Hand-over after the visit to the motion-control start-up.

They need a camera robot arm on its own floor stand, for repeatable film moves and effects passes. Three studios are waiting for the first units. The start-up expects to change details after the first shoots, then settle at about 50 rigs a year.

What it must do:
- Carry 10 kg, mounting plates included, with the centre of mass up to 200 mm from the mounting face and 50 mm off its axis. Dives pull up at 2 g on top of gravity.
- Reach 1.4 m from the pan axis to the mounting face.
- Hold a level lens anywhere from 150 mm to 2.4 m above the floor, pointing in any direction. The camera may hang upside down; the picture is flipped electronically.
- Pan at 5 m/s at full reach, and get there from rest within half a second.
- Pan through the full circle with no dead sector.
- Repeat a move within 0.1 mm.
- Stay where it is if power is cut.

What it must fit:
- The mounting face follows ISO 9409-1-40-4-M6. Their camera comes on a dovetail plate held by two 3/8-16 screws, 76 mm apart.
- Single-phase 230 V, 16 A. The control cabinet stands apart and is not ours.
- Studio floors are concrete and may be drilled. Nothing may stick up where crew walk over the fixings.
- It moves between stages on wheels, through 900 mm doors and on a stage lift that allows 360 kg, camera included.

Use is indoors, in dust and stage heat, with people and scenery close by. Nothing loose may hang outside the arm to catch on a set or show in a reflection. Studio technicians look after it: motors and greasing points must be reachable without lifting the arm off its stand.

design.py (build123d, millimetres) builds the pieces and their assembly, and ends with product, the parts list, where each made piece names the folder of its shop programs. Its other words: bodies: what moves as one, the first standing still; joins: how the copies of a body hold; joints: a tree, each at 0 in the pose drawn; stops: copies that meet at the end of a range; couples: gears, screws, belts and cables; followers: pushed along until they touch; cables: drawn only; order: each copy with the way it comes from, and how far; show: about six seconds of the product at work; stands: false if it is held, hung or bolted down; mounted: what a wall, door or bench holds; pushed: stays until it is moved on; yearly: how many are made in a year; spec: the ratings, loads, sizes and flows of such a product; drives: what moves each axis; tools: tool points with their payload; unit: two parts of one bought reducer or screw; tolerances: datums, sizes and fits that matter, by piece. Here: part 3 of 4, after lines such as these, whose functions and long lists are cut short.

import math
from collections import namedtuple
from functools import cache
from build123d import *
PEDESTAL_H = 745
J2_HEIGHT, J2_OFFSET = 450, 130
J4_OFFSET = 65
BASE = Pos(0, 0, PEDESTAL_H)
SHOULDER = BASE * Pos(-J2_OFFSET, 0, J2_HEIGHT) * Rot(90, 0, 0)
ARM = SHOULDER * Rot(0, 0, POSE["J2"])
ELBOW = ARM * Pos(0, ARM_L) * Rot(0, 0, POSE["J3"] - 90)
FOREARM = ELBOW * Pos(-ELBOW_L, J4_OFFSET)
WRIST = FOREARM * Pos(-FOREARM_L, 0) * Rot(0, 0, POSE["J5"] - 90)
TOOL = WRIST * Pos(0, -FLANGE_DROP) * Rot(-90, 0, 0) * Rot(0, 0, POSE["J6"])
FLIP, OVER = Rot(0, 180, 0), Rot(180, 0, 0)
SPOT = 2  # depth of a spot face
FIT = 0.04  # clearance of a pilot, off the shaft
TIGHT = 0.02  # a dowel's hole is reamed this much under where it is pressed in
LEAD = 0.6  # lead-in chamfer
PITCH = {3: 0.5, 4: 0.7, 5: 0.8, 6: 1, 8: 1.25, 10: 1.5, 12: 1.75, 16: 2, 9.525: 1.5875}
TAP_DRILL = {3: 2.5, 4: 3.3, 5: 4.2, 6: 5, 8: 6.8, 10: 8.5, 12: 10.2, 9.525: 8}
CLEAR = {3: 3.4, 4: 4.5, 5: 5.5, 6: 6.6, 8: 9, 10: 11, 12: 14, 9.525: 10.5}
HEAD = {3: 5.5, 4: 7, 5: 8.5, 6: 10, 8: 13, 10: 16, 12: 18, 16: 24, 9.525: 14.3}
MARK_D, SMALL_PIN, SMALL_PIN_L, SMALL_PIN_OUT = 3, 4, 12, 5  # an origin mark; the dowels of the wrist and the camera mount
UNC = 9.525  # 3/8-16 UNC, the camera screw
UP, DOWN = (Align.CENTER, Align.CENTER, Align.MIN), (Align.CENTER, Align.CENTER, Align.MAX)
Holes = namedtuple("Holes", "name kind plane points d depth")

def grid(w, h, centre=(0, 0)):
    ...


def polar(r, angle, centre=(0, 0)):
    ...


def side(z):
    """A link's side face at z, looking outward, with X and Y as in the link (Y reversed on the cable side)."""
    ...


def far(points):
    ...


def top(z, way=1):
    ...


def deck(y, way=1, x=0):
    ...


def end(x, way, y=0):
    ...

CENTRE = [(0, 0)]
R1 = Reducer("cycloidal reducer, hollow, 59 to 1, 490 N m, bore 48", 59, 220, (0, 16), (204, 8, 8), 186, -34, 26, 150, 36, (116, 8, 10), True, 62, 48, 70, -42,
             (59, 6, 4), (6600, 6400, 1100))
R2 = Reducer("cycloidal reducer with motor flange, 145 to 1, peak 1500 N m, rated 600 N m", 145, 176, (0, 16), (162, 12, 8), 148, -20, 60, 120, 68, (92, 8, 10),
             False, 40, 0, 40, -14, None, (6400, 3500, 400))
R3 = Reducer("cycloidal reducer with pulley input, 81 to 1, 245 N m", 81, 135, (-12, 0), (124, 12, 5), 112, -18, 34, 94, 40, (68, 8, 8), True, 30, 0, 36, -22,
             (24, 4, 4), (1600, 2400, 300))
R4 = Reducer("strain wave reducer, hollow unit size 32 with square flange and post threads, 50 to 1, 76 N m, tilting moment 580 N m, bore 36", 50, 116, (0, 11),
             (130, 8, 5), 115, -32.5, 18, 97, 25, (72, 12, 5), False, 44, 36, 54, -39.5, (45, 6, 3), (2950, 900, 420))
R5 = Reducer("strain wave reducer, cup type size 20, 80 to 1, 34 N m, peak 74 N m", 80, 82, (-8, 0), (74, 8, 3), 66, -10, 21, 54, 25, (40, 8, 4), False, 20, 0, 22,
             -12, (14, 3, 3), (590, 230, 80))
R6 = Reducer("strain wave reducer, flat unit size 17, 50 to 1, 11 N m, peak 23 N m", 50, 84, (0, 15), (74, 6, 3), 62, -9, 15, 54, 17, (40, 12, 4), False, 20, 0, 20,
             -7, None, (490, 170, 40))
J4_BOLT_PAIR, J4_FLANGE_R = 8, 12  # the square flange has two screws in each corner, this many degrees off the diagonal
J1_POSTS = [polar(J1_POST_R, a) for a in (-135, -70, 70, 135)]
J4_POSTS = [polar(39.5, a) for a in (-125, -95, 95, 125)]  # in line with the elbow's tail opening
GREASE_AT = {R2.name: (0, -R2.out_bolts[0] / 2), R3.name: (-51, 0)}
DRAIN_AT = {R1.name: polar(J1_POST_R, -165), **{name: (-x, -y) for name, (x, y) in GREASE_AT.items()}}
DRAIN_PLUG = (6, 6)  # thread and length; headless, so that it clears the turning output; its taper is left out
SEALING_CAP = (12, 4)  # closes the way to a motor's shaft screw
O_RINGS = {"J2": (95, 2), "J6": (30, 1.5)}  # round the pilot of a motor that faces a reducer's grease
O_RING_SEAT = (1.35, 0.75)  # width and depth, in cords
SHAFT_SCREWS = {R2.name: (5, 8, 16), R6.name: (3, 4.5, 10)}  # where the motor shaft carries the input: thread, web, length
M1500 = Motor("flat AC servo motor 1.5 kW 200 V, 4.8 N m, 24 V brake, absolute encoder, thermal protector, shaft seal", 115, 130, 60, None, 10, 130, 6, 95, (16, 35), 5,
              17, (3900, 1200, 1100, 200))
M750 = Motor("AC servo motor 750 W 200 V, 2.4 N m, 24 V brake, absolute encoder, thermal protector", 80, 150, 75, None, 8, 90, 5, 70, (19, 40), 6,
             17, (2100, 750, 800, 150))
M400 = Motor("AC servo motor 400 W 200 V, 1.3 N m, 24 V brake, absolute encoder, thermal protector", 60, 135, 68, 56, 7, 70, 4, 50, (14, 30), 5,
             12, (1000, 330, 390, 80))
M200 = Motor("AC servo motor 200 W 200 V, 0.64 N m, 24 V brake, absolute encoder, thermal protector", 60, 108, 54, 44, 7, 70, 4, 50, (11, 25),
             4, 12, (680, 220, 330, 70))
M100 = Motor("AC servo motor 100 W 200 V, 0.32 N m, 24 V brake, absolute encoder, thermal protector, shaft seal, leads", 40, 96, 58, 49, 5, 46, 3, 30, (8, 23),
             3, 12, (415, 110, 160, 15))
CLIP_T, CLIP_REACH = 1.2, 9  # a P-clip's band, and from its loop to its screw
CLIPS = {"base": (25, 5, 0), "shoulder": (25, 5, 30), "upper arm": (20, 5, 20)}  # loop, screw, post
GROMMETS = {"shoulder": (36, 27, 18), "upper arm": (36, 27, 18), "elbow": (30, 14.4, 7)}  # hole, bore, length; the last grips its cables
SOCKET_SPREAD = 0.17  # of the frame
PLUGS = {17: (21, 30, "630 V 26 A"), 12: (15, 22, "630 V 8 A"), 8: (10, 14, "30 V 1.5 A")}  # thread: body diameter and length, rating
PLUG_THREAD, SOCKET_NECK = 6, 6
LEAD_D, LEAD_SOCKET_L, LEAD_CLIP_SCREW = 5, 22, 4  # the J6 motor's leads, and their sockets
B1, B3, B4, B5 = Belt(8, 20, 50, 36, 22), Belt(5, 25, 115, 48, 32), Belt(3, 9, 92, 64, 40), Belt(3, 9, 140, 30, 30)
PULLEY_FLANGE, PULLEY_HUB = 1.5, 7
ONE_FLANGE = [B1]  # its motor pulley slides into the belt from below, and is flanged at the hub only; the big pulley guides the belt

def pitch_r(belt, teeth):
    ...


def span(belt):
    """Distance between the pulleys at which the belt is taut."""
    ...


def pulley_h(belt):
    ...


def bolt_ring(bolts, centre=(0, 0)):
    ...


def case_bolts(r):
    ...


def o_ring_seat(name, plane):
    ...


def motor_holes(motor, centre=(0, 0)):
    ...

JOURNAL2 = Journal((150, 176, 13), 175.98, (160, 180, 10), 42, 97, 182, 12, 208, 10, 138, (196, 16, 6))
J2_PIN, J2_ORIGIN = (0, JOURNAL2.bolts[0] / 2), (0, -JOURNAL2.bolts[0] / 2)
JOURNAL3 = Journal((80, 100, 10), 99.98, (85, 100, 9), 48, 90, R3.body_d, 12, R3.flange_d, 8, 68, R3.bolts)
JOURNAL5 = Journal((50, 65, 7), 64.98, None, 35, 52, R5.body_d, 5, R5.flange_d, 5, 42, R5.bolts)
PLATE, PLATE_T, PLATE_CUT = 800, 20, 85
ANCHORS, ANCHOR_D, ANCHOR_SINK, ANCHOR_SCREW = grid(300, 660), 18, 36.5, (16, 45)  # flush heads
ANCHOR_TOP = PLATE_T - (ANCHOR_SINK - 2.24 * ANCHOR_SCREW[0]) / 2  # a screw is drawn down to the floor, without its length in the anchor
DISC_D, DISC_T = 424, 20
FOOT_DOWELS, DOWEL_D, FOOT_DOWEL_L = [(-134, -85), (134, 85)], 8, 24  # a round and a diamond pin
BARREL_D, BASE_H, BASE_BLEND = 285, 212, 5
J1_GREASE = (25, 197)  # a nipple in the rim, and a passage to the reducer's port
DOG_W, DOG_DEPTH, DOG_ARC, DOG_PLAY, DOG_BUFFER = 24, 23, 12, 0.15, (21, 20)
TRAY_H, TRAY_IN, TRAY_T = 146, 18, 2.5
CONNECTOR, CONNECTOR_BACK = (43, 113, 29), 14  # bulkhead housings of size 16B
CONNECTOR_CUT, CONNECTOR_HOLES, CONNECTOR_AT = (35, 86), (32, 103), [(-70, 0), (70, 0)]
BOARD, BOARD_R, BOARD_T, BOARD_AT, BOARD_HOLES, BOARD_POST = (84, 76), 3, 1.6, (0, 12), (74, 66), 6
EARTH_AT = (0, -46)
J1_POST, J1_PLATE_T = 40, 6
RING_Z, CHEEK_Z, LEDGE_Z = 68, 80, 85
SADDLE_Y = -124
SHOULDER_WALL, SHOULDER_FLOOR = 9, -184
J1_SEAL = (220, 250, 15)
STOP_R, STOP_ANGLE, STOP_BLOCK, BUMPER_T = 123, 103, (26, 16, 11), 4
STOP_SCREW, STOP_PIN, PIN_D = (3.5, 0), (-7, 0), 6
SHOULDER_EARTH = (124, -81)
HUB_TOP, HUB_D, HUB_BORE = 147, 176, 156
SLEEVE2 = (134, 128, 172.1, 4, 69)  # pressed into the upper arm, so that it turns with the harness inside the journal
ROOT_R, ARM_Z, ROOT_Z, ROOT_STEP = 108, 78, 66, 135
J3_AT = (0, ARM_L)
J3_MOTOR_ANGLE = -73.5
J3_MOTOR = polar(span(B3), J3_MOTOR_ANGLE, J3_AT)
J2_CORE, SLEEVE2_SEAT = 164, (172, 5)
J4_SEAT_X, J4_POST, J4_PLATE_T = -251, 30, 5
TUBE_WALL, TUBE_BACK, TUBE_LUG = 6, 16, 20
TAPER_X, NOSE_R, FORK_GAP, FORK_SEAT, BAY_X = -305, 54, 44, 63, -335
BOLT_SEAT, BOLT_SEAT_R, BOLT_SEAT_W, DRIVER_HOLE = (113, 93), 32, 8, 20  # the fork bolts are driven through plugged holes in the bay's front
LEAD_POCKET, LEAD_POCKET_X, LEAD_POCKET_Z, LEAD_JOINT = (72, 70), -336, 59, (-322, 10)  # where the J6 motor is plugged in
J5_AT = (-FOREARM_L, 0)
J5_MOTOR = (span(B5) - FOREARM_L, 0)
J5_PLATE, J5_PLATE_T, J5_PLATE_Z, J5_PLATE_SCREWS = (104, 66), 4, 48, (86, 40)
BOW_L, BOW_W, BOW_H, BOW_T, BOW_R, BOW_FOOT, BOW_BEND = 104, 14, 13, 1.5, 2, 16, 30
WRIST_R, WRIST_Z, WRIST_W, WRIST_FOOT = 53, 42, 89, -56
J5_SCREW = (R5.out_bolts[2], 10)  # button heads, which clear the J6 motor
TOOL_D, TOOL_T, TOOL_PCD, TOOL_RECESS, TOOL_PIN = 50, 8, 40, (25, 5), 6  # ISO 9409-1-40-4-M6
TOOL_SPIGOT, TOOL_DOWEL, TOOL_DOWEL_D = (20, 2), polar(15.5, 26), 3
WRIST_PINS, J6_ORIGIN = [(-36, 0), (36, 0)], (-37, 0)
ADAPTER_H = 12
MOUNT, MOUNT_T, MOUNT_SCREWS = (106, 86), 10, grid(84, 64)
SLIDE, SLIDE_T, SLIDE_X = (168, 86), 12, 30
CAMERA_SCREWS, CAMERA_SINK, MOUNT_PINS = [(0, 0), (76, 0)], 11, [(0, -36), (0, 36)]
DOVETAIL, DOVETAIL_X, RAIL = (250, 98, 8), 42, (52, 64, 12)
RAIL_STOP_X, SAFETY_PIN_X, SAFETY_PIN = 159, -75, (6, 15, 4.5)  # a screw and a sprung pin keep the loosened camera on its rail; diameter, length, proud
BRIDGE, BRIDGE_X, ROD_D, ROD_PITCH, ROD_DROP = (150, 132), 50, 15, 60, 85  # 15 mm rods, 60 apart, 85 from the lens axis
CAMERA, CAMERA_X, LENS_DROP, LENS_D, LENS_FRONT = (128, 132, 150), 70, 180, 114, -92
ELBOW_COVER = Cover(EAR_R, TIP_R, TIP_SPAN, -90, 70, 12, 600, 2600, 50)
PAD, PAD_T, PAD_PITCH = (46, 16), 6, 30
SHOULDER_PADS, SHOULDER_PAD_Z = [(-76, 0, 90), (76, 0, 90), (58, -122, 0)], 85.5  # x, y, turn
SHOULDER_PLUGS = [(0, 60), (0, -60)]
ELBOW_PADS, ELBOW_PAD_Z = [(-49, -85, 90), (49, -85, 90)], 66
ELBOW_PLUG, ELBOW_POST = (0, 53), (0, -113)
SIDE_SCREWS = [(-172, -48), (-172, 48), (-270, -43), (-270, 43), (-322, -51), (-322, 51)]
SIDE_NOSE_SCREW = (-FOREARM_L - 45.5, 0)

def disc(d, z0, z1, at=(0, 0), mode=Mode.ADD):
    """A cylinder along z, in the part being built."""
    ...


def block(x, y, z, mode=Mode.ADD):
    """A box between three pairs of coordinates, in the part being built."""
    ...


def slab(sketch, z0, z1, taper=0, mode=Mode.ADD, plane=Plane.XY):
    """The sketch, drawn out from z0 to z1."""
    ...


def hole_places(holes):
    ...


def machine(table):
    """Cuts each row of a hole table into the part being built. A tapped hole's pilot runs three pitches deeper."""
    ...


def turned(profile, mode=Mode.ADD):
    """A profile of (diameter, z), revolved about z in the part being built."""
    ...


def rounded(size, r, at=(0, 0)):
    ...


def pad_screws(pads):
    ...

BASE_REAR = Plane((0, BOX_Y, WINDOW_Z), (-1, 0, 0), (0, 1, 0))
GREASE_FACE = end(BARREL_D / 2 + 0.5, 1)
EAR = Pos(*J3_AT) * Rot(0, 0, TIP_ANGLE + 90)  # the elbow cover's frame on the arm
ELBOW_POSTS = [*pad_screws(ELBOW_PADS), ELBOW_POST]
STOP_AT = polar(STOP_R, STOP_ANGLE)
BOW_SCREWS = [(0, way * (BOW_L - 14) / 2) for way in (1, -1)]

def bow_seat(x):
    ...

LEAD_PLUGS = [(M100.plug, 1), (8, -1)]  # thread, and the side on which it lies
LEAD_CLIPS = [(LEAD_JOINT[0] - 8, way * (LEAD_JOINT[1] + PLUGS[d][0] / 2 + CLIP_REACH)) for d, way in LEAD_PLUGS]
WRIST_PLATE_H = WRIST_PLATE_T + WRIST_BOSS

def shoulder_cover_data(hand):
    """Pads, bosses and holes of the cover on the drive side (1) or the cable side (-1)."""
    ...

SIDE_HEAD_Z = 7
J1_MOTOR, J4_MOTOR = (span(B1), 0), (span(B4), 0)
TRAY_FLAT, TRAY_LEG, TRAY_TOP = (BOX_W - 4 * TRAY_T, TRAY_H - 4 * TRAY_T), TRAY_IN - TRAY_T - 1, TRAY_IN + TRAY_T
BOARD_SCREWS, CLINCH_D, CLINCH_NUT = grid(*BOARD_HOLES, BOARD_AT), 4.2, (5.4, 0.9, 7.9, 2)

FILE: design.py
def make_sealing_cap(d, w):
    with BuildPart() as cap:
        turned([(d - 3, -w), (d - 0.6, -w), (d, 0.5 - w), (d, 0), (0, 0), (0, -1.5), (d - 3, -1.5)])
    return cap.part


def make_blind_plug(d, length):
    with BuildPart() as plug:
        turned([(d - 5, -length), (d - 1.5, -length), (d, 1 - length), (d, 0), (d + 5, 0), (d + 5, 1), (d + 3, 2), (0, 2), (0, 0), (d - 5, 0)])
    return plug.part


def make_tube(bore, d, length):
    with BuildPart() as tube:
        turned([(bore, 0), (d, 0), (d, length), (bore, length)])
    return tube.part


def make_clinch_nut():
    shank, depth, d, height = CLINCH_NUT
    with BuildPart() as nut:
        turned([(4, -depth), (shank, -depth), (shank, 0), (d, 0), (d, height), (4, height)])
    return nut.part


def make_earth_stud():
    with BuildPart() as stud:
        turned([(0, 0), (4, 0), (4, 9.5), (3, 10), (0, 10)])
    return stud.part


def make_earth_nut():
    with BuildPart() as nut:
        with BuildSketch():
            RegularPolygon(3.5, 6, major_radius=False)
        extrude(amount=3.2)
        turned([(4, 3.2), (6.6, 3.2), (5.6, 5), (4, 5)])
        disc(4, 0, 5, mode=Mode.SUBTRACT)
    return nut.part


STUD = {4: 8, 5: 8, 6: 10}


def post_thread(d, length):
    return min(2.5 * d, length - 1)


def make_post(d, length):
    with BuildPart() as post:
        with BuildSketch():
            RegularPolygon({4: 7, 5: 8, 6: 10}[d] / 2, 6, major_radius=False)
        extrude(amount=length)
        disc(d, -STUD[d], 0)
        disc(d, length - post_thread(d, length), length, mode=Mode.SUBTRACT)
    return post.part


def make_grease_nipple(d):
    with BuildPart() as nipple:
        turned([(0, -5.5), (d, -5.5), (d, 0), (4.8, 3), (4.8, 6), (6.5, 7.5), (6.5, 8.3), (3, 10), (0, 10)])
        with BuildSketch():
            RegularPolygon((d + 1) / 2, 6, major_radius=False)
        extrude(amount=3)
    return nipple.part


def make_clip(d, screw):
    """A P-clip on z = 0, its screw at the origin, its loop along y toward +x."""
    r = d / 2 + CLIP_T
    with BuildPart() as clip:
        with BuildSketch(Plane.XZ):
            with Locations((d / 2 + CLIP_REACH, r)):
                Circle(r)
            Polygon((-6, 0), (d / 2 + CLIP_REACH, 0), (d / 2 + CLIP_REACH, 2 * CLIP_T), (-6, 2 * CLIP_T), align=None)
            with Locations((d / 2 + CLIP_REACH, r)):
                Circle(d / 2, mode=Mode.SUBTRACT)
        extrude(amount=6, both=True)
        disc(screw + 0.4, 0, 3 * CLIP_T, mode=Mode.SUBTRACT)
    return clip.part


def make_grommet(d, bore, length):
    """Its flange lies on z = 0; its ribs are drawn as they sit in the hole."""
    ribs = [point for z in range(1 - length, -1, 4) for point in ((d - 1.5, z), (d, z + 1), (d, z + 2), (d - 1.5, z + 2))]
    with BuildPart() as grommet:
        turned([(bore + 2, -length), (d - 1.5, -length), *ribs, (d - 1.5, 0), (d + 6, 0), (d + 6, 1.5), (d + 4, 2.5), (bore + 3, 2.5),
                (bore, 1), (bore, 1 - length)])
    return grommet.part


# ---------------------------------------------------------------- Bought: reducers, motors, belts, bearings
def output_back(r):
    return r.back if r.through else r.out_z - 2 * r.out_bolts[2] - 4 - r.out_d // 15


def sunk_heads(r):
    return r.out_bolts[2] + 1


def grease_face(r):
    return top(r.out_z) if r is R2 else top(r.back, -1)


def grease_ports(r):
    return [Holes("grease", "tap", grease_face(r), [at[r.name]], 6, 8) for at in (GREASE_AT, DRAIN_AT) if r.name in at]


def case_threads(r):
    rows = [(R1, J1_POSTS, 6), (R2, motor_holes(M1500), M1500.screw), (R4, J4_POSTS, 4)]
    grease = [] if r is R2 else grease_ports(r)
    return [Holes("motor side", "tap", top(r.back, -1), points, d, d + 7) for unit, points, d in rows if r is unit] + grease


def main_bearing(r, play):
    """The row of crossed rollers between a reducer's case and its output."""
    z, reach = r.front - 4.5, 2 + play
    return [(r.out_d - 2, z - reach - 1), (r.out_d + 2 * reach, z), (r.out_d - 2, z + reach + 1)]


def output_threads(r):
    grease = grease_ports(r) if r is R2 else []
    return [] if r.through else [Holes("output", "tap", top(r.out_z), bolt_ring(r.out_bolts), r.out_bolts[2], 2 * r.out_bolts[2]), *grease]


def input_threads(r):
    return [Holes("pulley", "tap", top(r.in_z, -1), bolt_ring(r.in_bolts), r.in_bolts[2], 2 * r.in_bolts[2] + 1)] if r.in_bolts else []


def make_reducer_case(r):
    with BuildPart() as case:
        disc(r.body_d - FIT, r.back, r.front)
        chamfer(case.edges().filter_by(GeomType.CIRCLE), LEAD)
        if r is R4:
            slab(rounded((r.flange_d, r.flange_d), J4_FLANGE_R), *r.flange)
        else:
            disc(r.flange_d, *r.flange)
        disc(r.out_d + 0.8, output_back(r) - 0.4, r.out_z, mode=Mode.SUBTRACT)
        disc(r.shaft_d + 0.8, r.back, r.out_z, mode=Mode.SUBTRACT)
        turned(main_bearing(r, 0.05), Mode.SUBTRACT)
        machine([Holes("flange screws", "drill", top(r.flange[1]), case_bolts(r), CLEAR[r.bolts[2]], r.flange[1] - r.flange[0]), *case_threads(r)])
        if r is R1:
            machine([Holes("grease port", "drill", Plane(Rot(0, 0, -90) * Pos(0, 0, -BASE_H) * GREASE_FACE.location), [J1_GREASE], TAP_DRILL[6],
                           (BARREL_D - r.out_d) / 2 + 6)])
        if r is R2:
            disc(M1500.pilot, r.back, r.back + 4, mode=Mode.SUBTRACT)
            machine([o_ring_seat("J2", top(r.back, -1))])
        if r is R6:
            machine([Holes("counterbores", "flat", top(r.flange[1]), bolt_ring(r.bolts), 6.2, 4),
                     Holes("origin hole", "ream", top(r.flange[1]), [J6_ORIGIN], SMALL_PIN, 6)])
    return case.part


def make_reducer_output(r):
    with BuildPart() as output:
        disc(r.out_d - FIT, output_back(r), r.out_z)
        chamfer(output.edges().filter_by(GeomType.CIRCLE), LEAD)
        turned(main_bearing(r, 0))
        disc(r.shaft_d + 0.8, r.back, r.out_z if r.bore else r.out_z - 5, mode=Mode.SUBTRACT)
        if r.name in SHAFT_SCREWS:
            disc(SEALING_CAP[0], r.back, r.out_z, mode=Mode.SUBTRACT)
        machine(output_threads(r))
        if r.through:
            d = r.out_bolts[2]
            machine([Holes("through bolts", "drill", top(r.out_z), bolt_ring(r.out_bolts), CLEAR[d], r.out_z - r.back),
                     Holes("their heads", "flat", top(r.back, -1), bolt_ring(r.out_bolts), HEAD[d] + 1.5, sunk_heads(r))])
        if r is R6:
            disc(TOOL_SPIGOT[0], r.out_z - 3, r.out_z, mode=Mode.SUBTRACT)
            machine([Holes("dowel", "ream", top(r.out_z), far([TOOL_DOWEL]), TOOL_DOWEL_D - TIGHT, 6)])
    return output.part


def shaft_end(r, motor):
    """Where the shaft of a motor in line ends in its reducer."""
    return motor.shaft[1] + (r.back if r is R2 else -WRIST_PLATE_H)


def make_reducer_input(r, motor=None):
    with BuildPart() as shaft:
        disc(r.shaft_d, r.in_z, r.out_z - (1 if r.bore else 5.5))
        if r.in_bolts:
            disc(r.in_d - FIT, r.in_z, r.back - 0.4)
        if r.bore:
            disc(r.bore, r.in_z, r.out_z, mode=Mode.SUBTRACT)
        if motor:
            (d, web, _), floor = SHAFT_SCREWS[r.name], shaft_end(r, motor)
            disc(motor.shaft[0], r.in_z, floor, mode=Mode.SUBTRACT)
            block((0, key_top(motor) + 0.2), (-motor.key / 2, motor.key / 2), (r.in_z, floor), mode=Mode.SUBTRACT)
            disc(CLEAR[d], floor, r.out_z, mode=Mode.SUBTRACT)
            disc(HEAD[d] + 2, floor + web, r.out_z, mode=Mode.SUBTRACT)
        machine(input_threads(r))
    return shaft.part


def key_top(motor):
    return motor.shaft[0] / 2 + 0.4 * motor.key  # DIN 6885 key


def brake_end(motor):
    return round(motor.stator + 0.58 * (motor.length - motor.stator))


def sockets(motor):
    """The power socket and the encoder socket, or the outlets of the two leads."""
    spread = motor.frame * SOCKET_SPREAD
    face = Plane((0, motor.frame / 2 + 1, -motor.socket), (1, 0, 0), (0, 1, 0)) if motor.socket else Plane((0, spread, -motor.length - SOCKET_NECK),
            (1, 0, 0), (0, 0, -1))
    if motor is M100:
        return [Holes("lead", "flat", face, [(way * (LEAD_D / 2 + 0.5), 0)], LEAD_D, 1) for way in (1, -1)]
    return [Holes("socket", "flat", face, [(way * spread, 0)], d, PLUG_THREAD + 0.5) for way, d in ((1, motor.plug), (-1, 8))]


def make_stator(motor):
    f = motor.frame
    with BuildPart() as stator:
        with BuildSketch():
            Rectangle(f, f)
            Circle(motor.pcd / 2 + motor.screw + 0.5, mode=Mode.INTERSECT)
        extrude(amount=-motor.stator)
        for x, y in motor_holes(motor):
            disc(CLEAR[motor.screw], -motor.flange_t, 0, (x, y), mode=Mode.SUBTRACT)
            disc(HEAD[motor.screw] + 8, -motor.stator, -motor.flange_t, (x * (1 + 6 / motor.pcd), y * (1 + 6 / motor.pcd)), mode=Mode.SUBTRACT)
        disc(motor.pilot - FIT, 0, 2.5)
        if motor.socket:
            block((-0.33 * f, 0.33 * f), (0, f / 2 + 1), (-motor.socket - 0.55 * PLUGS[motor.plug][0], -motor.socket + 0.55 * PLUGS[motor.plug][0]))
            machine(sockets(motor))
        disc(0.56 * f, 6 - motor.stator, -motor.flange_t - 3, mode=Mode.SUBTRACT)
        disc(motor.shaft[0] + 0.2, -motor.stator, 3, mode=Mode.SUBTRACT)
    return stator.part


def shaft_thread(motor):
    d = {8: 3, 11: 4, 14: 5, 16: 5, 19: 6}[motor.shaft[0]]  # DIN 332 D
    return [Holes("shaft end", "tap", top(motor.shaft[1]), CENTRE, d, 2.5 * d)]


def make_rotor(motor):
    d, length = motor.shaft
    with BuildPart() as rotor:
        disc(d - FIT / 2, 7 - motor.length, length)
        block((0, key_top(motor)), (-motor.key / 2, motor.key / 2), (4, length - 2))  # DIN 6885 key, h9: its flanks bear in the hub's JS9 keyway
        disc(0.56 * motor.frame - 1, 7 - motor.stator, -motor.flange_t - 4)  # magnets
        disc(0.66 * motor.frame, -motor.stator - 7, -motor.stator - 4)  # brake disc
        disc(0.4 * motor.frame, 7 - motor.length, 8.5 - motor.length)  # code disc
        machine(shaft_thread(motor))
    return rotor.part


def make_brake(motor):
    with BuildPart() as brake:
        disc(0.82 * motor.frame, -brake_end(motor), -motor.stator)
        chamfer(brake.edges().group_by(Axis.Z)[0], 1.5)
        disc(0.66 * motor.frame + 2, -motor.stator - 7.3, -motor.stator - 3.7, mode=Mode.SUBTRACT)
        disc(motor.shaft[0] + 0.6, -motor.length, 0, mode=Mode.SUBTRACT)
    return brake.part


def make_encoder(motor):
    with BuildPart() as cap:
        disc((0.56 if motor.socket else 0.8) * motor.frame, -motor.length, -brake_end(motor))
        chamfer(cap.edges().group_by(Axis.Z)[0], 2)
        for h in [] if motor.socket else sockets(motor):
            with Locations(hole_places(h)):
                Cylinder(h.d / 2 + 1.5, SOCKET_NECK, align=DOWN)
            machine([h])
        disc(0.56 * motor.frame - 4, 5 - motor.length, -brake_end(motor), mode=Mode.SUBTRACT)
    return cap.part


def make_plug(thread):
    d, length, _ = PLUGS[thread]
    with BuildPart() as plug:
        turned([(0, -PLUG_THREAD), (thread, -PLUG_THREAD), (thread, 0), (d, 0), (d, 0.55 * length), (0.8 * d, 0.6 * length), (0.7 * d, length), (0, length)])
    return plug.part


def make_lead_socket(thread):
    d, length = PLUGS[thread][0], LEAD_SOCKET_L
    with BuildPart() as socket:
        turned([(0, -length), (0.7 * d, -length), (d, 6 - length), (d, 0), (thread, 0), (thread, -PLUG_THREAD - 0.5), (0, -PLUG_THREAD - 0.5)])
    return socket.part


def belt_path(belt):
    """The pitch line, from the top of the big pulley at the origin to the small one on +x and back."""
    r1, r2, c = pitch_r(belt, belt.big), pitch_r(belt, belt.small), span(belt)
    lean = math.degrees(math.acos((r1 - r2) / c))

    def loop(h):
        a, b, b2, a2 = polar(r1 + h, lean), polar(r2 + h, lean, (c, 0)), polar(r2 + h, -lean, (c, 0)), polar(r1 + h, -lean)
        return Wire([Edge.make_line(a, b), Edge.make_three_point_arc(b, (c + r2 + h, 0), b2), Edge.make_line(b2, a2),
                     Edge.make_three_point_arc(a2, (-r1 - h, 0), a)])

    return loop


def tooth_r(belt):
    return 0.29 * belt.pitch


def belt_teeth(belt):
    """Centres of the round teeth, one of them at the far side of the big pulley."""
    line = belt_path(belt)(0)
    start, sunk = line.param_at_point((-pitch_r(belt, belt.big), 0, 0)), 0.22 * belt.pitch
    spots = [(start + k / belt.teeth) % 1 for k in range(belt.teeth)]
    return [tuple(line.position_at(s) + line.tangent_at(s).cross(Vector(0, 0, 1)) * sunk)[:2] for s in spots]


def make_belt(belt):
    loop = belt_path(belt)
    with BuildPart() as band:
        with BuildSketch():
            add(Face(loop(0.23 * belt.pitch), [loop(-0.114 * belt.pitch)]))
            with Locations(*belt_teeth(belt)):
                Circle(tooth_r(belt))
        extrude(amount=belt.width / 2, both=True)
    return band.part


def pulley_body(belt, teeth, phase, one_flange=False):
    r, h = pitch_r(belt, teeth), pulley_h(belt)
    with BuildPart() as pulley:
        with BuildSketch():
            Circle(r - 0.114 * belt.pitch)
            with PolarLocations(r - 0.22 * belt.pitch, teeth, phase):
                Circle(tooth_r(belt) + 0.08, mode=Mode.SUBTRACT)
        extrude(amount=h / 2 - PULLEY_FLANGE, both=True)
        for way in (1,) if one_flange else (1, -1):
            disc(2 * r + 0.7 * belt.pitch, way * (h / 2 - PULLEY_FLANGE), way * h / 2)
    return pulley.part


def pulley_web(r):
    return r.in_bolts[2] + 2


def make_reducer_pulley(belt, r):
    h, d = pulley_h(belt), r.in_bolts[2]
    with BuildPart() as pulley:
        add(pulley_body(belt, belt.big, 180))
        disc(r.in_d, h / 2 - PULLEY_FLANGE, h / 2, mode=Mode.SUBTRACT)
        disc(r.in_bolts[0] + HEAD[d] + 1.5, -h / 2, h / 2 - PULLEY_FLANGE - pulley_web(r), mode=Mode.SUBTRACT)
        disc(r.bore or 6, -h, h, mode=Mode.SUBTRACT)
        machine([Holes("screws", "drill", top(h / 2), bolt_ring(r.in_bolts), CLEAR[d], h)])
    return pulley.part


def set_screw_hole(belt, motor):
    return Holes("set screw", "flat", Plane((key_top(motor) + 4, 0, pulley_h(belt) / 2 + PULLEY_HUB / 2), (0, 1, 0), (1, 0, 0)), CENTRE, 4, 4)


def make_motor_pulley(belt, motor):
    h = pulley_h(belt)
    with BuildPart() as pulley:
        add(pulley_body(belt, belt.small, 180 / belt.small * (belt.teeth % 2), belt in ONE_FLANGE))
        disc(2 * key_top(motor) + 8, h / 2, h / 2 + PULLEY_HUB)
        disc(motor.shaft[0], -h, 2 * h, mode=Mode.SUBTRACT)
        block((0, key_top(motor) + 0.2), (-motor.key / 2, motor.key / 2), (-h, 2 * h), mode=Mode.SUBTRACT)
        machine([set_screw_hole(belt, motor)])
    return pulley.part


def make_bearing_ring(bearing, outer):
    """One ring of a thin-section ball bearing; the inner ring is drawn with the row of balls."""
    bore, d, w = bearing
    middle, ball = (bore + d) / 2, (d - bore) / 4
    with BuildPart() as part:
        with BuildSketch(Plane.XZ):
            with Locations(((middle + 0.6 * ball + d if outer else bore + middle - 0.6 * ball) / 4, w / 2)):
                Rectangle((d - middle - 0.6 * ball) / 2, w)
            chamfer(vertices(), 0.3)
            with Locations((middle / 2, w / 2)):
                Circle(ball / 2 + 0.03 * outer, mode=Mode.SUBTRACT if outer else Mode.ADD)
        revolve(axis=Axis.Z)
    return part.part


def make_seal(bore, d, w):
    with BuildPart() as seal:
        wall = (d - bore) / 4
        turned([(d, 0), (d, w - 0.5), (d - 1, w), (d - wall, w), (d - wall, 0.25 * w), (bore + 2 * wall, 0.25 * w), (bore + wall, 0.85 * w),
                (bore, 0.7 * w), (bore + wall, 0)])
    return seal.part


def make_connector():
    w, h, depth = CONNECTOR
    with BuildPart() as socket:
        slab(rounded((w, h), 4), 0, 4)
        slab(rounded((w, CONNECTOR_CUT[1] + 2), 5), 4, depth)
        slab(rounded((CONNECTOR_CUT[0] - 1, CONNECTOR_CUT[1] - 1), 3), -CONNECTOR_BACK, 0)
        slab(rounded((w - 6, CONNECTOR_CUT[1] - 4), 3), 10, depth, mode=Mode.SUBTRACT)
        block((w / 2 - 8, w / 2 - 2), (-2, 2), (10, depth))  # key
        machine([Holes("contacts", "flat", top(10), [(x, y) for x in (-8, 0, 8) for y in range(-32, 33, 8)], 3, 6),
                 Holes("screws", "drill", top(4), grid(*CONNECTOR_HOLES), CLEAR[4], 4)])
    return socket.part


def make_ring_terminal():
    with BuildPart() as lug:
        disc(9, 0, 1)
        block((0, 18), (-2.5, 2.5), (0, 1))
        block((10, 18), (-2.5, 2.5), (0, 5))
        disc(4.3, 0, 1, mode=Mode.SUBTRACT)
    return lug.part


# ---------------------------------------------------------------- Bought: the camera
SLIDE_Z = -ADAPTER_H - MOUNT_T - SLIDE_T
RAIL_Z = SLIDE_Z - DOVETAIL[2]
CAMERA_TOP = CAMERA[2] / 2 - LENS_DROP
CLAMP_AT = Plane((-8, -BRIDGE[1] / 2, RAIL_Z - RAIL[2] + 3.5), (1, 0, 0), (0, -1, 0))
CLAMP_L = (BRIDGE[1] - RAIL[1]) / 2
RAIL_FACE = top(RAIL_Z - RAIL[2], -1)


def rail_section(play=0):
    root, tip, h = RAIL[0] / 2 + play, RAIL[1] / 2 + play, RAIL[2]
    half = [(root, RAIL_Z), (tip, RAIL_Z - h + 6), (tip, RAIL_Z - h - 3 * play)]
    return Face(Wire.make_polygon([*half, *[(-y, z) for y, z in half[::-1]]]))


def make_dovetail():
    with BuildPart() as rail:
        slab(rounded(DOVETAIL[:2], 4, (DOVETAIL_X, 0)), RAIL_Z, SLIDE_Z)
        slab(rail_section(), DOVETAIL_X - DOVETAIL[0] / 2, DOVETAIL_X + DOVETAIL[0] / 2, plane=Plane.YZ)
        disc(HEAD[4], RAIL_Z - RAIL[2] - 4, RAIL_Z - RAIL[2], (RAIL_STOP_X, 0))  # the head of its stop screw
        machine([Holes("screws", "drill", RAIL_FACE, CAMERA_SCREWS, CLEAR[UNC], RAIL[2] + DOVETAIL[2]),
                 Holes("their heads", "flat", RAIL_FACE, CAMERA_SCREWS, 16, CAMERA_SINK),
                 Holes("safety pin and its spring", "flat", RAIL_FACE, [(SAFETY_PIN_X, 0)], SAFETY_PIN[0] + FIT, SAFETY_PIN[1] + 3)])
    return rail.part


def make_bridge():
    x0, x1, rod_z = BRIDGE_X - BRIDGE[0] / 2, BRIDGE_X + BRIDGE[0] / 2, ROD_DROP - LENS_DROP
    with BuildPart() as bridge:
        slab(rounded(BRIDGE, 6, (BRIDGE_X, 0)), RAIL_Z - 34, RAIL_Z - 1)
        slab(rounded((BRIDGE[0] - 30, BRIDGE[1] - 36), 6, (BRIDGE_X + 15, 0)), CAMERA_TOP, RAIL_Z - 34)
        slab(rounded((BRIDGE[1], 22), 8, (0, rod_z + 1)), x0 + 6, x0 + 30, plane=Plane.YZ)
        for way in (1, -1):
            slab(Pos(way * ROD_PITCH / 2, rod_z) * Face(Wire.make_circle(ROD_D / 2)), LENS_FRONT + 12, x1 + 20, plane=Plane.YZ)
            block((x0 + 50, x1 - 14), (way * (BRIDGE[1] / 2 - 4), way * BRIDGE[1]), (RAIL_Z - 28, RAIL_Z - 8), mode=Mode.SUBTRACT)
            slab(rounded((44, 12), 5, (x0 + 56, rod_z + 2)), way * (BRIDGE[1] / 2 - 20), way * (BRIDGE[1] / 2 - 4), plane=Plane.XZ)
        slab(rail_section(0.05), x0, x1, mode=Mode.SUBTRACT, plane=Plane.YZ)
        machine([Holes("clamp", "flat", CLAMP_AT, CENTRE, 6, CLAMP_L + 2)])
    return bridge.part


def make_clamp_knob():
    with BuildPart() as knob:
        turned([(0, -CLAMP_L), (6, -CLAMP_L), (6, 2), (14, 2), (14, 8), (26, 10), (26, 16), (22, 18), (0, 18)])
    return knob.part


def make_camera_body():
    (length, width, height), x0 = CAMERA, CAMERA_X - CAMERA[0] / 2
    with BuildPart() as body:
        with Locations((CAMERA_X, 0, -LENS_DROP)):
            Box(length, width, height)
        chamfer(body.edges().filter_by(Axis.X) + body.edges().filter_by(Axis.Z), 10)
        slab(rounded((width - 24, 104), 8, (0, -LENS_DROP - 8)), x0 + length, x0 + length + 34, plane=Plane.YZ)  # battery plate
        slab(rounded((length - 16, width - 34), 6, (CAMERA_X - 4, 0)), CAMERA_TOP - height - 12, CAMERA_TOP - height)  # cheese plate
        machine([Holes("accessory holes", "flat", top(CAMERA_TOP - height - 12, -1), [(x0 + x, y) for x in range(20, 110, 20) for y in (-30, 0, 30)], 8, 6)])
        for way in (1, -1):  # side panels with louvres
            slab(rounded((74, 112), 5, (x0 + 78, -LENS_DROP)), way * (width / 2 - 1), way * (width / 2 + 7), plane=Plane.XZ)
            with Locations(*[(x0 + 72, way * (width / 2 + 7), z - LENS_DROP) for z in range(-42, 43, 7)]):
                Box(46, 8, 3.5, mode=Mode.SUBTRACT)
            slab(rounded((10, 40), 3, (x0 + 24, 8 - LENS_DROP)), way * (width / 2 - 1), way * (width / 2 + 3), plane=Plane.XZ)
        with Locations(Plane((x0, 0, -LENS_DROP), (0, 1, 0), (-1, 0, 0))):
            Cylinder(50, 14, align=UP)  # PL mount
    return body.part


LENS_L = CAMERA_X - CAMERA[0] / 2 - 14 - LENS_FRONT


def make_lens_barrel():
    rings = [p for z in (14, 40) for p in ((98, z), (106, z), (106, z + 8), (98, z + 8))]
    with BuildPart() as barrel:
        turned([(0, 0), (84, 0), (84, 6), (98, 9), *rings, (98, LENS_L - 24), (LENS_D, LENS_L - 20), (LENS_D, LENS_L), (LENS_D - 6, LENS_L),
                (LENS_D - 8, LENS_L - 4), (58, LENS_L - 20), (58, LENS_L - 26), (0, LENS_L - 26)])
    return barrel.part


def make_lens_glass():
    with BuildPart() as glass:
        with BuildSketch(Plane.XZ):
            with BuildLine():
                Polyline((0, LENS_L - 14), (0, LENS_L - 26), (29, LENS_L - 26), (29, LENS_L - 21))
                TangentArc((0, LENS_L - 14), (29, LENS_L - 21), tangent=(1, 0))
            make_face()
        revolve(axis=Axis.Z)
    return glass.part


# ---------------------------------------------------------------- Parts list
Joint = namedtuple("Joint", "name on moves frame reducer motor belt rated peak speed")
J1 = Joint("J1", "base", "shoulder", BASE, R1, M1500, B1, 370, 1100, 234)
J2 = Joint("J2", "shoulder", "upper arm", ARM, R2, M1500, None, 590, 1500, 164)
J3 = Joint("J3", "upper arm", "elbow", ELBOW, R3, M750, B3, 230, 610, 219)
J4 = Joint("J4", "elbow", "forearm", FOREARM * Rot(0, -90, 0), R4, M400, B4, 39, 98, 375)
J5 = Joint("J5", "forearm", "wrist", WRIST, R5, M200, B5, 34, 74, 375)
J6 = Joint("J6", "wrist", "flange", TOOL, R6, M100, None, 11, 23, 720)
JOINTS = [J1, J2, J3, J4, J5, J6]
BELTED = [j for j in JOINTS if j.belt]
JOURNALS = {"J2": JOURNAL2, "J3": JOURNAL3, "J5": JOURNAL5}
SEALS = {"J1": J1_SEAL, **{name: j.seal for name, j in JOURNALS.items() if j.seal}}
PAINT = "#242426 paint"
CAMERA_UNIT = "cinema camera with prime lens, bridge plate and 15 mm rods"
DOVETAIL_UNIT = "camera dovetail plate 250 mm with stop screw and sprung safety pin"


def made(material, finish, *names):
    return {name: {"folder": name.lower().replace(" ", "_"), "material": material, "finish": finish} for name in names}


def thread(male, d, a, b, pitch=None):
    return {"male": male, "d": d, "pitch": pitch or PITCH[d], "from": list(a), "to": list(b)}


def tapped(table, pitch=None):
    return [thread(False, h.d, place.position, (place * Pos(0, 0, -h.depth)).position, pitch) for h in table for place in hole_places(h)]


def bought(name, material, finish, grams, threads=(), **more):
    return {"bought": name, "material": material, "finish": finish, "grams": round(grams, 1), **({"threads": list(threads)} if threads else {}), **more}


def drive_pieces(j):
    r, m, b = j.reducer, j.motor, j.belt
    pieces = {
        "reducer case": bought(r.name, "steel", "blackened steel", r.grams[0], tapped(case_threads(r))) | ({"finish": "ground steel"} if r is R6 else {}),
        "reducer output": bought(r.name, "steel", "ground steel", r.grams[1], tapped(output_threads(r))),
        "reducer input": bought(r.name, "steel", "ground steel", r.grams[2], tapped(input_threads(r))),
        "stator": bought(m.name, "steel", "dark grey paint", m.grams[0], tapped(sockets(m), 1) if m.socket and m is not M100 else ()),
        "rotor": bought(m.name, "steel", "ground steel", m.grams[1], tapped(shaft_thread(m))),
        "brake": bought(m.name, "steel", "zinc steel", m.grams[2]),
        "encoder": bought(m.name, "PBT-GF30", "#a02018 plastic", m.grams[3], () if m.socket else tapped(sockets(m), 1)),
    }
    if b:
        kind = f"HTD {b.pitch}M"
        weight = lambda teeth: 0.005 * pitch_r(b, teeth) ** 2 * pulley_h(b)
        pieces["belt"] = bought(f"timing belt {kind}, high-torque, {b.width} wide, endless, {b.teeth * b.pitch} long", "rubber", "black rubber",
                                0.00068 * b.teeth * b.pitch ** 2 * b.width, flexible=True)
        pieces["reducer pulley"] = bought(f"timing pulley {kind}, {b.big} teeth, flanged, {r.in_bolts[1]} holes on {r.in_bolts[0]}", "aluminium",
                                          "aluminium", weight(b.big))
        flange = ", one flange at the hub" if b in ONE_FLANGE else ""
        pieces["motor pulley"] = bought(f"timing pulley {kind}, {b.small} teeth, bore {m.shaft[0]}, keyway{flange}", "aluminium", "aluminium",
                                        1.5 * weight(b.small), tapped([set_screw_hole(b, m)]))
    return {f"{j.name} {name}": entry for name, entry in pieces.items()}


def ring_grams(bore, d, w, density):
    return math.pi / 4 * (d * d - bore * bore) * w * density / 1000


PIECES = {
    **made("mild steel S235", PAINT, "Floor plate", "Column", "Column door", "Top disc", "Connector tray"),
    # The links are heat treated to T6 between casting and milling
    **made("aluminium A356", PAINT, "Base", "Shoulder", "Upper arm", "Elbow", "Extension", "Fork"),
    **made("aluminium A356", PAINT, "Shoulder cover left", "Shoulder cover right", "Elbow cover", "Forearm cover", "Elbow lid"),
    **made("aluminium 5052-H32", PAINT, "Shoulder hatch", "Tail cover", "Belly plate", "Clamp pad"),
    **made("aluminium 6061-T6", PAINT, "Wrist", "Wrist plate", "Camera adapter", "Mount plate", "Camera plate"),
    **made("steel C45", "blackened steel", "J2 hub", "J2 journal", "J3 journal", "J5 journal", "Stop block", "J1 dog"),
    **made("stainless steel 303", "stainless steel", "Tool flange"),
    **made("stainless steel 304", PAINT, "Cable bow"),
    **made("mild steel S235", "zinc steel", *[f"{j.name} motor plate" for j in BELTED]),
    **made("acetal (POM)", "white plastic", "J1 sleeve", "J2 sleeve", "J4 sleeve"),
    **made("foam", "black rubber", "Shoulder gasket", "Elbow gasket"),
    **made("rubber", "black rubber", "Bumper", "Tray gasket"),
    **made("rubber NBR", "black rubber", "Buffer", "Dog buffer"),
    **made("FR4", "green", "Battery board"),
    **{name: entry for j in JOINTS for name, entry in drive_pieces(j).items()},
    **{f"{name} bearing {part} ring": bought("thin section bearing {} x {} x {}, radial, clearance C3".format(*j.bearing) + ("" if j.seal else ", 2RS"),
                                             "bearing steel", "ground steel", ring_grams(*j.bearing, 2.7))
       for name, j in JOURNALS.items() for part in ("outer", "inner")},
    **{f"{name} seal": bought("rotary shaft seal {} x {} x {}, type A, nbr".format(*size), "rubber", "black rubber", ring_grams(*size, 2.2))
       for name, size in SEALS.items()},
    **{f"Plug M{d}": bought(f"keyed circular cable plug M{d} x 1, {rating}", "PA6", "black plastic", d * d / 16,
                            [thread(True, d, (0, 0, 0), (0, 0, -PLUG_THREAD), 1)]) for d, (_, _, rating) in PLUGS.items()},
    **{f"Socket M{d}": bought(f"keyed circular cable socket M{d} x 1, {PLUGS[d][2]}", "PA6", "black plastic", d * d / 14,
                              [thread(False, d, (0, 0, 0), (0, 0, -PLUG_THREAD - 0.5), 1)]) for d, _ in LEAD_PLUGS},
    **{f"P-clip {d}": bought(f"P-clip {d} mm, band 12 wide, M{screw}", "PA6", "black plastic", d / 6)
       for d, screw, *_ in [*CLIPS.values(), *[(PLUGS[d][0], LEAD_CLIP_SCREW) for d, _ in LEAD_PLUGS]]},
    **{f"{name} O-ring": {"bought": "ORING {}x{}".format(*size), "material": "rubber NBR"} for name, size in O_RINGS.items()},
    "Sealing cap": bought("end cap seal {} x {}, nbr".format(*SEALING_CAP), "rubber NBR", "black rubber", 1),
    "Blind plug": bought(f"rubber blanking plug for a {DRIVER_HOLE} mm hole", "rubber", "black rubber", 3),
    "Anchor screw": bought("countersunk socket screw M{} x {}, class 10.9, for a drop-in anchor".format(*ANCHOR_SCREW), "steel", "blackened steel", 55),
    "Power connector": bought("heavy-duty panel connector size 16B, 40 poles and earth, 500 V 16 A", "zinc", "grey paint", 240),
    "Signal connector": bought("heavy-duty panel connector size 16B, 72 poles, screened, 250 V 10 A", "zinc", "grey paint", 230),
    "Earth terminal": bought("bare crimp ring terminal M4, 1.5-2.5 mm2", "copper", "tin", 2),
    **{name: bought(f"short cone-head grease fitting M{d}", "steel", "zinc steel", d / 2, [thread(True, d, (0, 0, 0), (0, 0, -5.5))])
       for name, d in (("Grease nipple", 6), ("J1 grease nipple", 8))},
    "Drain plug": bought("hexagon socket plug with taper thread M{}, {} long".format(*DRAIN_PLUG), "steel", "zinc steel", 1,
                         [thread(True, DRAIN_PLUG[0], (0, 0, 0), (0, 0, -DRAIN_PLUG[1]))]),
    "Clinch standoff": {"bought": f"STANDOFF M3x{BOARD_POST}"},
    "Clinch nut": {"bought": "CLINCH M4"},
    "Earth stud": {"bought": "STUD M4x10"},
    "Earth nut": {"bought": "ISO10511 M4"},
    **{f"Grommet {d}": bought(f"split rubber cable bush, ribbed, for a {d} mm hole, bore {bore}, {length} long", "rubber", "black rubber",
                              ring_grams(bore, d, length + 4, 1.2)) for d, bore, length in GROMMETS.values()},
    "Dovetail": bought(DOVETAIL_UNIT, "aluminium", "black paint", 700, prop=True),
    "Safety pin": bought(DOVETAIL_UNIT, "stainless steel", "stainless steel", 4, prop=True),
    "Camera screw": bought("socket screw 3/8-16 UNC x 3/4", "stainless steel", "stainless steel", 17, [thread(True, UNC, (0, 0, 0), (0, 0, -19))]),
    "Bridge plate": bought(CAMERA_UNIT, "aluminium", "black paint", 1200, tapped([Holes("clamp", "tap", CLAMP_AT, CENTRE, 6, CLAMP_L)]), prop=True),
    "Camera body": bought(CAMERA_UNIT, "aluminium", "black paint", 3200, prop=True),
    "Lens barrel": bought(CAMERA_UNIT, "aluminium", "black paint", 1450, prop=True),
    "Lens glass": bought(CAMERA_UNIT, "glass", "#101418 plastic", 150, prop=True),
    "Clamp knob": bought("thumb screw M6 x 36", "aluminium", "black paint", 22, [thread(True, 6, (0, 0, 2), (0, 0, -CLAMP_L))], prop=True),
}

# ---------------------------------------------------------------- Assembly, step by step
COPIES = {}  # piece: [(body, place), ...]
JOINS = []
AWAY = 150
WASHERS = {4: (4.3, 9, 0.8), 5: (5.3, 10, 1), 6: (6.4, 12, 1.6), 8: (8.4, 16, 1.6), 12: (13, 24, 2.5)}
SCREW_KINDS = {"Screw": "ISO4762", "Button screw": "ISO7380", "Countersunk screw": "ISO10642", "Set screw": "ISO4026"}


def on(frame, plane, points=CENTRE, lift=0):
    return [frame * plane.location * Pos(x, y, lift) for x, y in points]


def copies(name, body, *places):
    have = COPIES.setdefault(name, [])
    have += [(body, place) for place in places]
    return [f"{name}-{k + 1}" for k in range(len(have) - len(places), len(have))]


def step(names, frame, *moves):
    """The copies come in along these moves, which are given in the frame, from their place outward."""
    return [{"put": names, "path": [list((frame * Pos(*move)).position - frame.position) for move in moves or [(0, 0, AWAY)]]}]

def put(name, body, places, *moves):
    places = places if isinstance(places, list) else [places]
    return step(copies(name, body, *places), places[0], *moves)


def group(name, steps, frame, *moves):
    return [{"group": name, "steps": steps}, *step([f"@{name}"], frame, *moves)]


def joined(steps, other, how):
    JOINS.extend([name, other, how] for name in steps[-1]["put"])
    return steps


def screws(d, length, body, places, *moves, kind="Screw", washer=False):
    # Socket screws are class 12.9; all screws and posts are set with medium threadlocker, which is no piece here
    # Button screws are stainless, but the size that carries the wrist on J5 is steel of class 10.9
    name, steps, stainless = f"{kind} M{d}x{length}", [], kind == "Button screw" and (d, length) != J5_SCREW
    PIECES[name] = {"bought": f"{SCREW_KINDS[kind]} M{d}x{length}", "finish": "stainless steel" if stainless else "blackened steel"}
    if washer:
        PIECES[f"Washer M{d}"] = {"bought": f"ISO7089 M{d}"}
        steps, places = put(f"Washer M{d}", body, places, *moves), [place * Pos(0, 0, WASHERS[d][2]) for place in places]
    return steps + put(name, body, places, *moves)


def posts(d, length, body, places, *moves):
    threads = [thread(True, d, (0, 0, 0), (0, 0, -STUD[d])), thread(False, d, (0, 0, length), (0, 0, length - post_thread(d, length)))]
    PIECES[f"Post M{d}x{length}"] = bought(f"male-female hexagon standoff M{d} x {length} + {STUD[d]}, steel", "steel", "zinc steel",
                                           0.019 * d * d * length, threads)
    return put(f"Post M{d}x{length}", body, places, *moves)


def dowels(d, length, body, places, into, *moves):
    PIECES[f"Dowel {d}x{length}"] = bought(f"hardened dowel pin {d} m6 x {length}, steel, ISO 8734", "hardened steel, 60 HRC", "ground steel",
                                           ring_grams(0, d, length, 7.85))
    return joined(put(f"Dowel {d}x{length}", body, places, *moves), into, "press")


def diamond_pin(d, length, body, place, into):
    """The second of two locators: its x points to the first, and it bears only across that line."""
    PIECES[f"Diamond pin {d}x{length}"] = bought(f"diamond locating pin {d} m6 x {length}", "hardened steel, 60 HRC", "ground steel", ring_grams(0, d, length, 7))
    return joined(put(f"Diamond pin {d}x{length}", body, place), into, "press")


def pin_pair(d, length, out, body, frame, plane, points, into):
    (x0, y0), (x1, y1) = points
    first, second = on(frame, plane, points, out - length)
    return dowels(d, length, body, [first], into) + diamond_pin(d, length, body, second * Rot(0, 0, math.degrees(math.atan2(y0 - y1, x0 - x1))), into)


def buffers(body, places, onto, *moves):
    return joined(put("Buffer", body, places, *moves), onto, "glue")


# Where each reducer's case, output and input lie; an input's x points along its belt.
J1_SEAT = BASE * Pos(0, 0, BASE_H) * Rot(0, 0, 90)
J3_SEAT = ARM * Pos(*J3_AT, JOURNAL3.seat)
J4_SEAT = ELBOW * end(J4_SEAT_X, -1, J4_OFFSET).location * Rot(0, 0, 180)
J5_SEAT_AT = FOREARM * Pos(*J5_AT, JOURNAL5.seat) * OVER
WRIST_PLATE_AT = WRIST * deck(WRIST_FOOT, -1).location
J6_SEAT = WRIST_PLATE_AT * Pos(0, 0, WRIST_PLATE_H)
SEATS = {
    J1.name: (J1_SEAT, J1_SEAT, J1_SEAT),
    J2.name: (ARM * Pos(0, 0, ROOT_Z), SHOULDER * Pos(0, 0, ROOT_Z), ARM * Pos(0, 0, ROOT_Z)),
    J3.name: (J3_SEAT * OVER, ELBOW * Pos(0, 0, JOURNAL3.seat) * OVER, J3_SEAT * Rot(0, 0, J3_MOTOR_ANGLE) * OVER),
    J4.name: (J4_SEAT, J4_SEAT, J4_SEAT),
    J5.name: (J5_SEAT_AT, WRIST * Pos(0, 0, JOURNAL5.seat) * OVER, J5_SEAT_AT),
    J6.name: (J6_SEAT, TOOL * Pos(0, 0, TOOL_T + R6.out_z) * OVER, J6_SEAT),
}
PLATES = {
    J1.name: J1_SEAT * Pos(0, 0, R1.back - J1_POST - J1_PLATE_T),
    J3.name: ARM * Pos(*J3_MOTOR, JOURNAL3.seat),
    J4.name: J4_SEAT * Pos(0, 0, R4.back - J4_POST - J4_PLATE_T),
    J5.name: FOREARM * Pos(*J5_MOTOR, J5_PLATE_Z),
}
# Each motor's rotor, and how far its stator is turned from that to point the sockets.
ROTORS = {
    J1.name: (PLATES["J1"] * Pos(*J1_MOTOR), 90),
    J2.name: (ARM * Pos(0, 0, ROOT_Z + R2.back), 90),
    J3.name: (PLATES["J3"] * Rot(0, 0, J3_MOTOR_ANGLE), -J3_MOTOR_ANGLE),
    J4.name: (PLATES["J4"] * Pos(*J4_MOTOR), 90),
    J5.name: (PLATES["J5"], -90),
    J6.name: (WRIST_PLATE_AT, 180),
}
STATORS = {name: frame * Rot(0, 0, turn) for name, (frame, turn) in ROTORS.items()}


def carrier(j):
    """The link that carries a joint's motor and reducer case, and the link on the reducer's output."""
    return (j.moves, j.on) if j is J2 else (j.on, j.moves)


def input_body(j):
    return f"{j.name} input" if j.belt else f"{j.name} rotor"


def reducer(j, *moves):
    bodies = (*carrier(j), input_body(j))
    names = [copies(f"{j.name} reducer {part}", body, place)[0] for part, body, place in zip(("case", "output", "input"), bodies, SEATS[j.name])]
    steps = step(names, SEATS[j.name][0], *moves)
    body, seat = (bodies[1], SEATS[j.name][1]) if j is J2 else (bodies[0], SEATS[j.name][0])
    for name, at in (("Grease nipple", GREASE_AT), ("Drain plug", DRAIN_AT)):
        if j.reducer.name in at:
            steps += put(name, body, on(seat, grease_face(j.reducer), [at[j.reducer.name]]), (0, 0, 2 * AWAY))
    return steps


def motor(j):
    names = [copies(f"{j.name} {part}", carrier(j)[0], STATORS[j.name])[0] for part in ("stator", "brake", "encoder")]
    return step(names + copies(f"{j.name} rotor", f"{j.name} rotor", ROTORS[j.name][0]), STATORS[j.name], (0, 0, -AWAY))


def motor_screws(j, length):
    return screws(j.motor.screw, length, carrier(j)[0], on(STATORS[j.name], top(-j.motor.flange_t, -1), motor_holes(j.motor)))


def shaft_screw(j):
    d, web, length = SHAFT_SCREWS[j.reducer.name]
    return screws(d, length, input_body(j), on(ROTORS[j.name][0], top(j.motor.shaft[1] + web)))


def belt_place(j):
    return SEATS[j.name][2] * Pos(0, 0, j.reducer.in_z + PULLEY_FLANGE - pulley_h(j.belt) / 2)


def reducer_pulley(j, screw_length):
    r = j.reducer
    heads = on(SEATS[j.name][2], top(r.in_z - pulley_web(r), -1), bolt_ring(r.in_bolts))
    return put(f"{j.name} reducer pulley", input_body(j), belt_place(j), (0, 0, -AWAY)) + screws(r.in_bolts[2], screw_length, input_body(j), heads)


def motor_on_plate(j, screw_length):
    rotor = ROTORS[j.name][0]
    pulley = rotor * Pos(0, 0, (rotor.inverse() * belt_place(j)).position.Z) * OVER
    return [
        *motor(j),
        *step(copies(f"{j.name} motor pulley", f"{j.name} rotor", pulley), rotor),
        *screws(4, 4, f"{j.name} rotor", on(pulley, set_screw_hole(j.belt, j.motor).plane), kind="Set screw"),
        *put(f"{j.name} motor plate", j.on, PLATES[j.name]),
        *motor_screws(j, screw_length),
    ]


LEAD_SOCKETS = [FOREARM * end(LEAD_JOINT[0], 1, way * LEAD_JOINT[1]).location * Pos(0, -LEAD_POCKET_Z - CLIP_T - PLUGS[d][0] / 2) for d, way in LEAD_PLUGS]


def plug_places(j):
    """Thread and place of the power plug and of the encoder plug."""
    return list(zip((j.motor.plug, 8), LEAD_SOCKETS if j is J6 else [STATORS[j.name] * hole_places(h)[0] for h in sockets(j.motor)]))


def plugged(j):
    return J5.on if j is J6 else carrier(j)[0]


def plugs(j, *moves):
    return [row for d, place in plug_places(j) for row in put(f"Plug M{d}", plugged(j), place, *moves)]


def lead_sockets():
    """Each socket of the J6 motor's leads lies in a clip under the forearm's cover."""
    steps = []
    for (d, way), at, socket in zip(LEAD_PLUGS, LEAD_CLIPS, LEAD_SOCKETS):
        place, band = FOREARM * Pos(*at, -LEAD_POCKET_Z) * OVER * Rot(0, 0, 90 * way), f"P-clip {PLUGS[d][0]}"
        pair = put(band, "forearm", place) + joined(put(f"Socket M{d}", "forearm", socket), f"{band}-1", "clamp")
        steps += group(f"M{d} socket", pair, place) + screws(LEAD_CLIP_SCREW, 10, "forearm", [place * Pos(0, 0, 2 * CLIP_T)], kind="Button screw")
    return steps


def o_ring(j):
    return put(f"{j.name} O-ring", carrier(j)[0], STATORS[j.name] * Pos(0, 0, O_RING_SEAT[1] * O_RINGS[j.name][1] / 2), (0, 0, -AWAY))


def bearing(j, frame, housing):
    journal = JOURNALS[j.name]
    place = frame * Pos(0, 0, -journal.face - journal.bearing[2])
    outer, inner = copies(f"{j.name} bearing outer ring", j.moves, place) + copies(f"{j.name} bearing inner ring", j.on, place)
    JOINS.append([outer, housing, "press"])
    steps = step([outer, inner], place, (0, 0, -AWAY))
    if journal.seal:
        steps += joined(put(f"{j.name} seal", j.moves, place * Pos(0, 0, -1 - journal.seal[2]), (0, 0, -AWAY)), housing, "press")
    return steps


def journal(j, frame, screw_length):
    """The joint is turned through its range before these screws are tightened, so that the journal settles in line with the reducer."""
    size = JOURNALS[j.name]
    place = frame * side(-size.seat).location
    return put(f"{j.name} journal", j.on, place) + screws(size.bolts[2], screw_length, j.on, on(place, top(size.flange_t), bolt_ring(size.bolts)))


def j2_dowel(way):
    return dowels(PIN_D, 20, "shoulder", on(SHOULDER, side(way * JOURNAL2.seat), [J2_PIN], -11), "Shoulder-1")


def case_screws(j, length, sunk=0):
    r = j.reducer
    face = top(r.flange[1] - sunk) if r.flange[1] else top(r.flange[0], -1)
    return screws(r.bolts[2], length, carrier(j)[0], on(SEATS[j.name][0], face, case_bolts(r)))


def through_bolts(j, length):
    r = j.reducer
    return screws(r.out_bolts[2], length, j.moves, on(SEATS[j.name][1], top(r.back + sunk_heads(r), -1), bolt_ring(r.out_bolts)))


def grommet(body, place, wall, *moves):
    return joined(put(f"Grommet {GROMMETS[body][0]}", body, place, *moves), wall, "press")


def clip(body, place):
    loop, d, post = CLIPS[body]
    steps = posts(d, post, body, [place]) if post else []
    return steps + put(f"P-clip {loop}", body, place * Pos(0, 0, post)) + screws(d, 8 if body == "base" else 10, body,
            [place * Pos(0, 0, post + 2 * CLIP_T)], kind="Button screw")


def pads(body, cover, layout, z):
    return put("Clamp pad", body, [cover * Pos(x, y, z) * Rot(0, 0, turn) for x, y, turn in layout])


def shoulder_cover(hand, name):
    seat = SHOULDER * (Pos() if hand > 0 else FLIP) * Pos(0, 0, LEDGE_Z)
    cover, layout, _, (through, _, blind) = shoulder_cover_data(hand)
    heads, rise = top(SHOULDER_PAD_Z + PAD_T), cover.boss + LEDGE_Z
    near = rise - (HUB_TOP if hand > 0 else JOURNAL2.seat + JOURNAL2.flange_t)
    return [
        *posts(4, near, "shoulder", on(seat, top(cover.boss - near), through.points[:2])),
        *posts(4, rise - JOURNAL2.seat, "shoulder", on(seat, top(JOURNAL2.seat - LEDGE_Z), through.points[2:])),
        *joined(put("Shoulder gasket", "shoulder", seat * Rot(0, 0, cover.angle + 90)), "Shoulder-1", "glue"),
        *put(name, "shoulder", seat),
        *pads("shoulder", seat, layout, SHOULDER_PAD_Z),
        *screws(4, 25, "shoulder", on(seat, heads, through.points), kind="Countersunk screw"),
        *screws(4, 16, "shoulder", on(seat, heads, blind.points[:2]), kind="Countersunk screw"),
        *screws(4, 8, "shoulder", on(seat, top(SHOULDER_PAD_Z - 3), SHOULDER_PLUGS), kind="Button screw"),
    ]


def elbow_cover(turn):
    seat = ARM * EAR * turn * Pos(0, 0, JOURNAL3.seat)
    return [
        *posts(4, ELBOW_COVER.boss, "upper arm", on(seat, top(0), ELBOW_POSTS)),
        *joined(put("Elbow gasket", "upper arm", seat), "Upper arm-1", "glue"),
        *put("Elbow cover", "upper arm", seat),
        *pads("upper arm", seat, ELBOW_PADS, ELBOW_PAD_Z),
        *screws(4, 30, "upper arm", on(seat, top(ELBOW_PAD_Z + PAD_T), pad_screws(ELBOW_PADS)), kind="Countersunk screw"),
        *screws(4, 20, "upper arm", on(seat, top(ELBOW_PAD_Z - 3), [ELBOW_POST])),
        *screws(4, 8, "upper arm", on(seat, top(ELBOW_PAD_Z - 3), [ELBOW_PLUG]), kind="Button screw"),
    ]


def forearm_cover(way):
    seat = FOREARM * side(way * FORK_SEAT).location
    return [
        *put("Forearm cover", "forearm", seat),
        *screws(3, 12, "forearm", on(seat, top(SIDE_HEAD_Z), [*SIDE_SCREWS[:2], *SIDE_SCREWS[4:], SIDE_NOSE_SCREW])),
        *screws(3, 20, "forearm", on(seat, top(SIDE_HEAD_Z + 6), SIDE_SCREWS[2:4])),
    ]


def screwed_plate(name, body, place, t, points, length, *moves):
    return put(name, body, place, *moves) + screws(4, length, body, on(place, top(t), points), *moves)


def bows(body, frame, xs, y=0):
    places = [frame * deck(y + bow_seat(x), 1, x).location for x in xs]
    heads = [head for place in places for head in on(place, top(BOW_T), BOW_SCREWS)]
    return put("Cable bow", body, [place * Rot(0, 0, 90) for place in places]) + screws(4, 8, body, heads, kind="Button screw")


TRAY = BASE * BASE_REAR.location
BOARD_PLACE = TRAY * Pos(*BOARD_AT, TRAY_TOP - BOARD_POST) * OVER
EARTH_PLACE = TRAY * Pos(*EARTH_AT, TRAY_IN) * FLIP
SHOULDER_EARTH_PLACE = SHOULDER * Pos(*SHOULDER_EARTH, -JOURNAL2.seat) * FLIP
STOP_PLACE = ARM * Pos(*STOP_AT, ROOT_Z) * Rot(0, 0, STOP_ANGLE + 90)
HATCH_PLACE = SHOULDER * deck(SADDLE_Y + 1).location
HUB_PLACE = SHOULDER * Pos(0, 0, JOURNAL2.seat)
SLEEVE1_PLACE = SHOULDER * deck(SHOULDER_FLOOR - SPOT, 1, J2_OFFSET).location
SLEEVE2_PLACE = ARM * Pos(0, 0, SLEEVE2_SEAT[1] - JOURNAL2.face - SLEEVE2[3])
DOG_PLACE = BASE * Pos(0, 0, BASE_H - DOG_DEPTH)
SLEEVE4_PLACE = FOREARM * end(SPOT - TUBE_BACK, -1).location
LENS_PLACE = TOOL * Plane((LENS_FRONT + LENS_L, 0, -LENS_DROP), (0, 1, 0), (-1, 0, 0)).location
UNPLUGGED = (0, 0, PLUG_THREAD + 0.5)
BELOW = (0, 0, -AWAY)
THROUGH_LID = [(0, 0, -28), (-2 * AWAY, 0, 0)]

# A belt is looped slack round its first pulley, and the second is hooked or slid into it; only then is the motor plate slid taut and tightened.
# The harness is threaded as each link goes on, before hatch, tray and covers are closed. The steps list neither
# Reducer flanges, and the covers and lids that have no foam, are bedded in liquid gasket, which is no piece here
ORDER = [
    # Pedestal: MIG fillet welds
    *put("Floor plate", "base", Pos()),
    *joined(put("Column", "base", Pos(0, 0, PLATE_T)), "Floor plate-1", "weld"),
    *joined(put("Top disc", "base", Pos(0, 0, PEDESTAL_H - DISC_T)), "Column-1", "weld"),
    *put("Anchor screw", "base", on(Pos(), top(ANCHOR_TOP), ANCHORS)),
    *pin_pair(DOWEL_D, FOOT_DOWEL_L, FOOT_DOWEL_L / 2, "base", BASE, top(0), FOOT_DOWELS, "Top disc-1"),
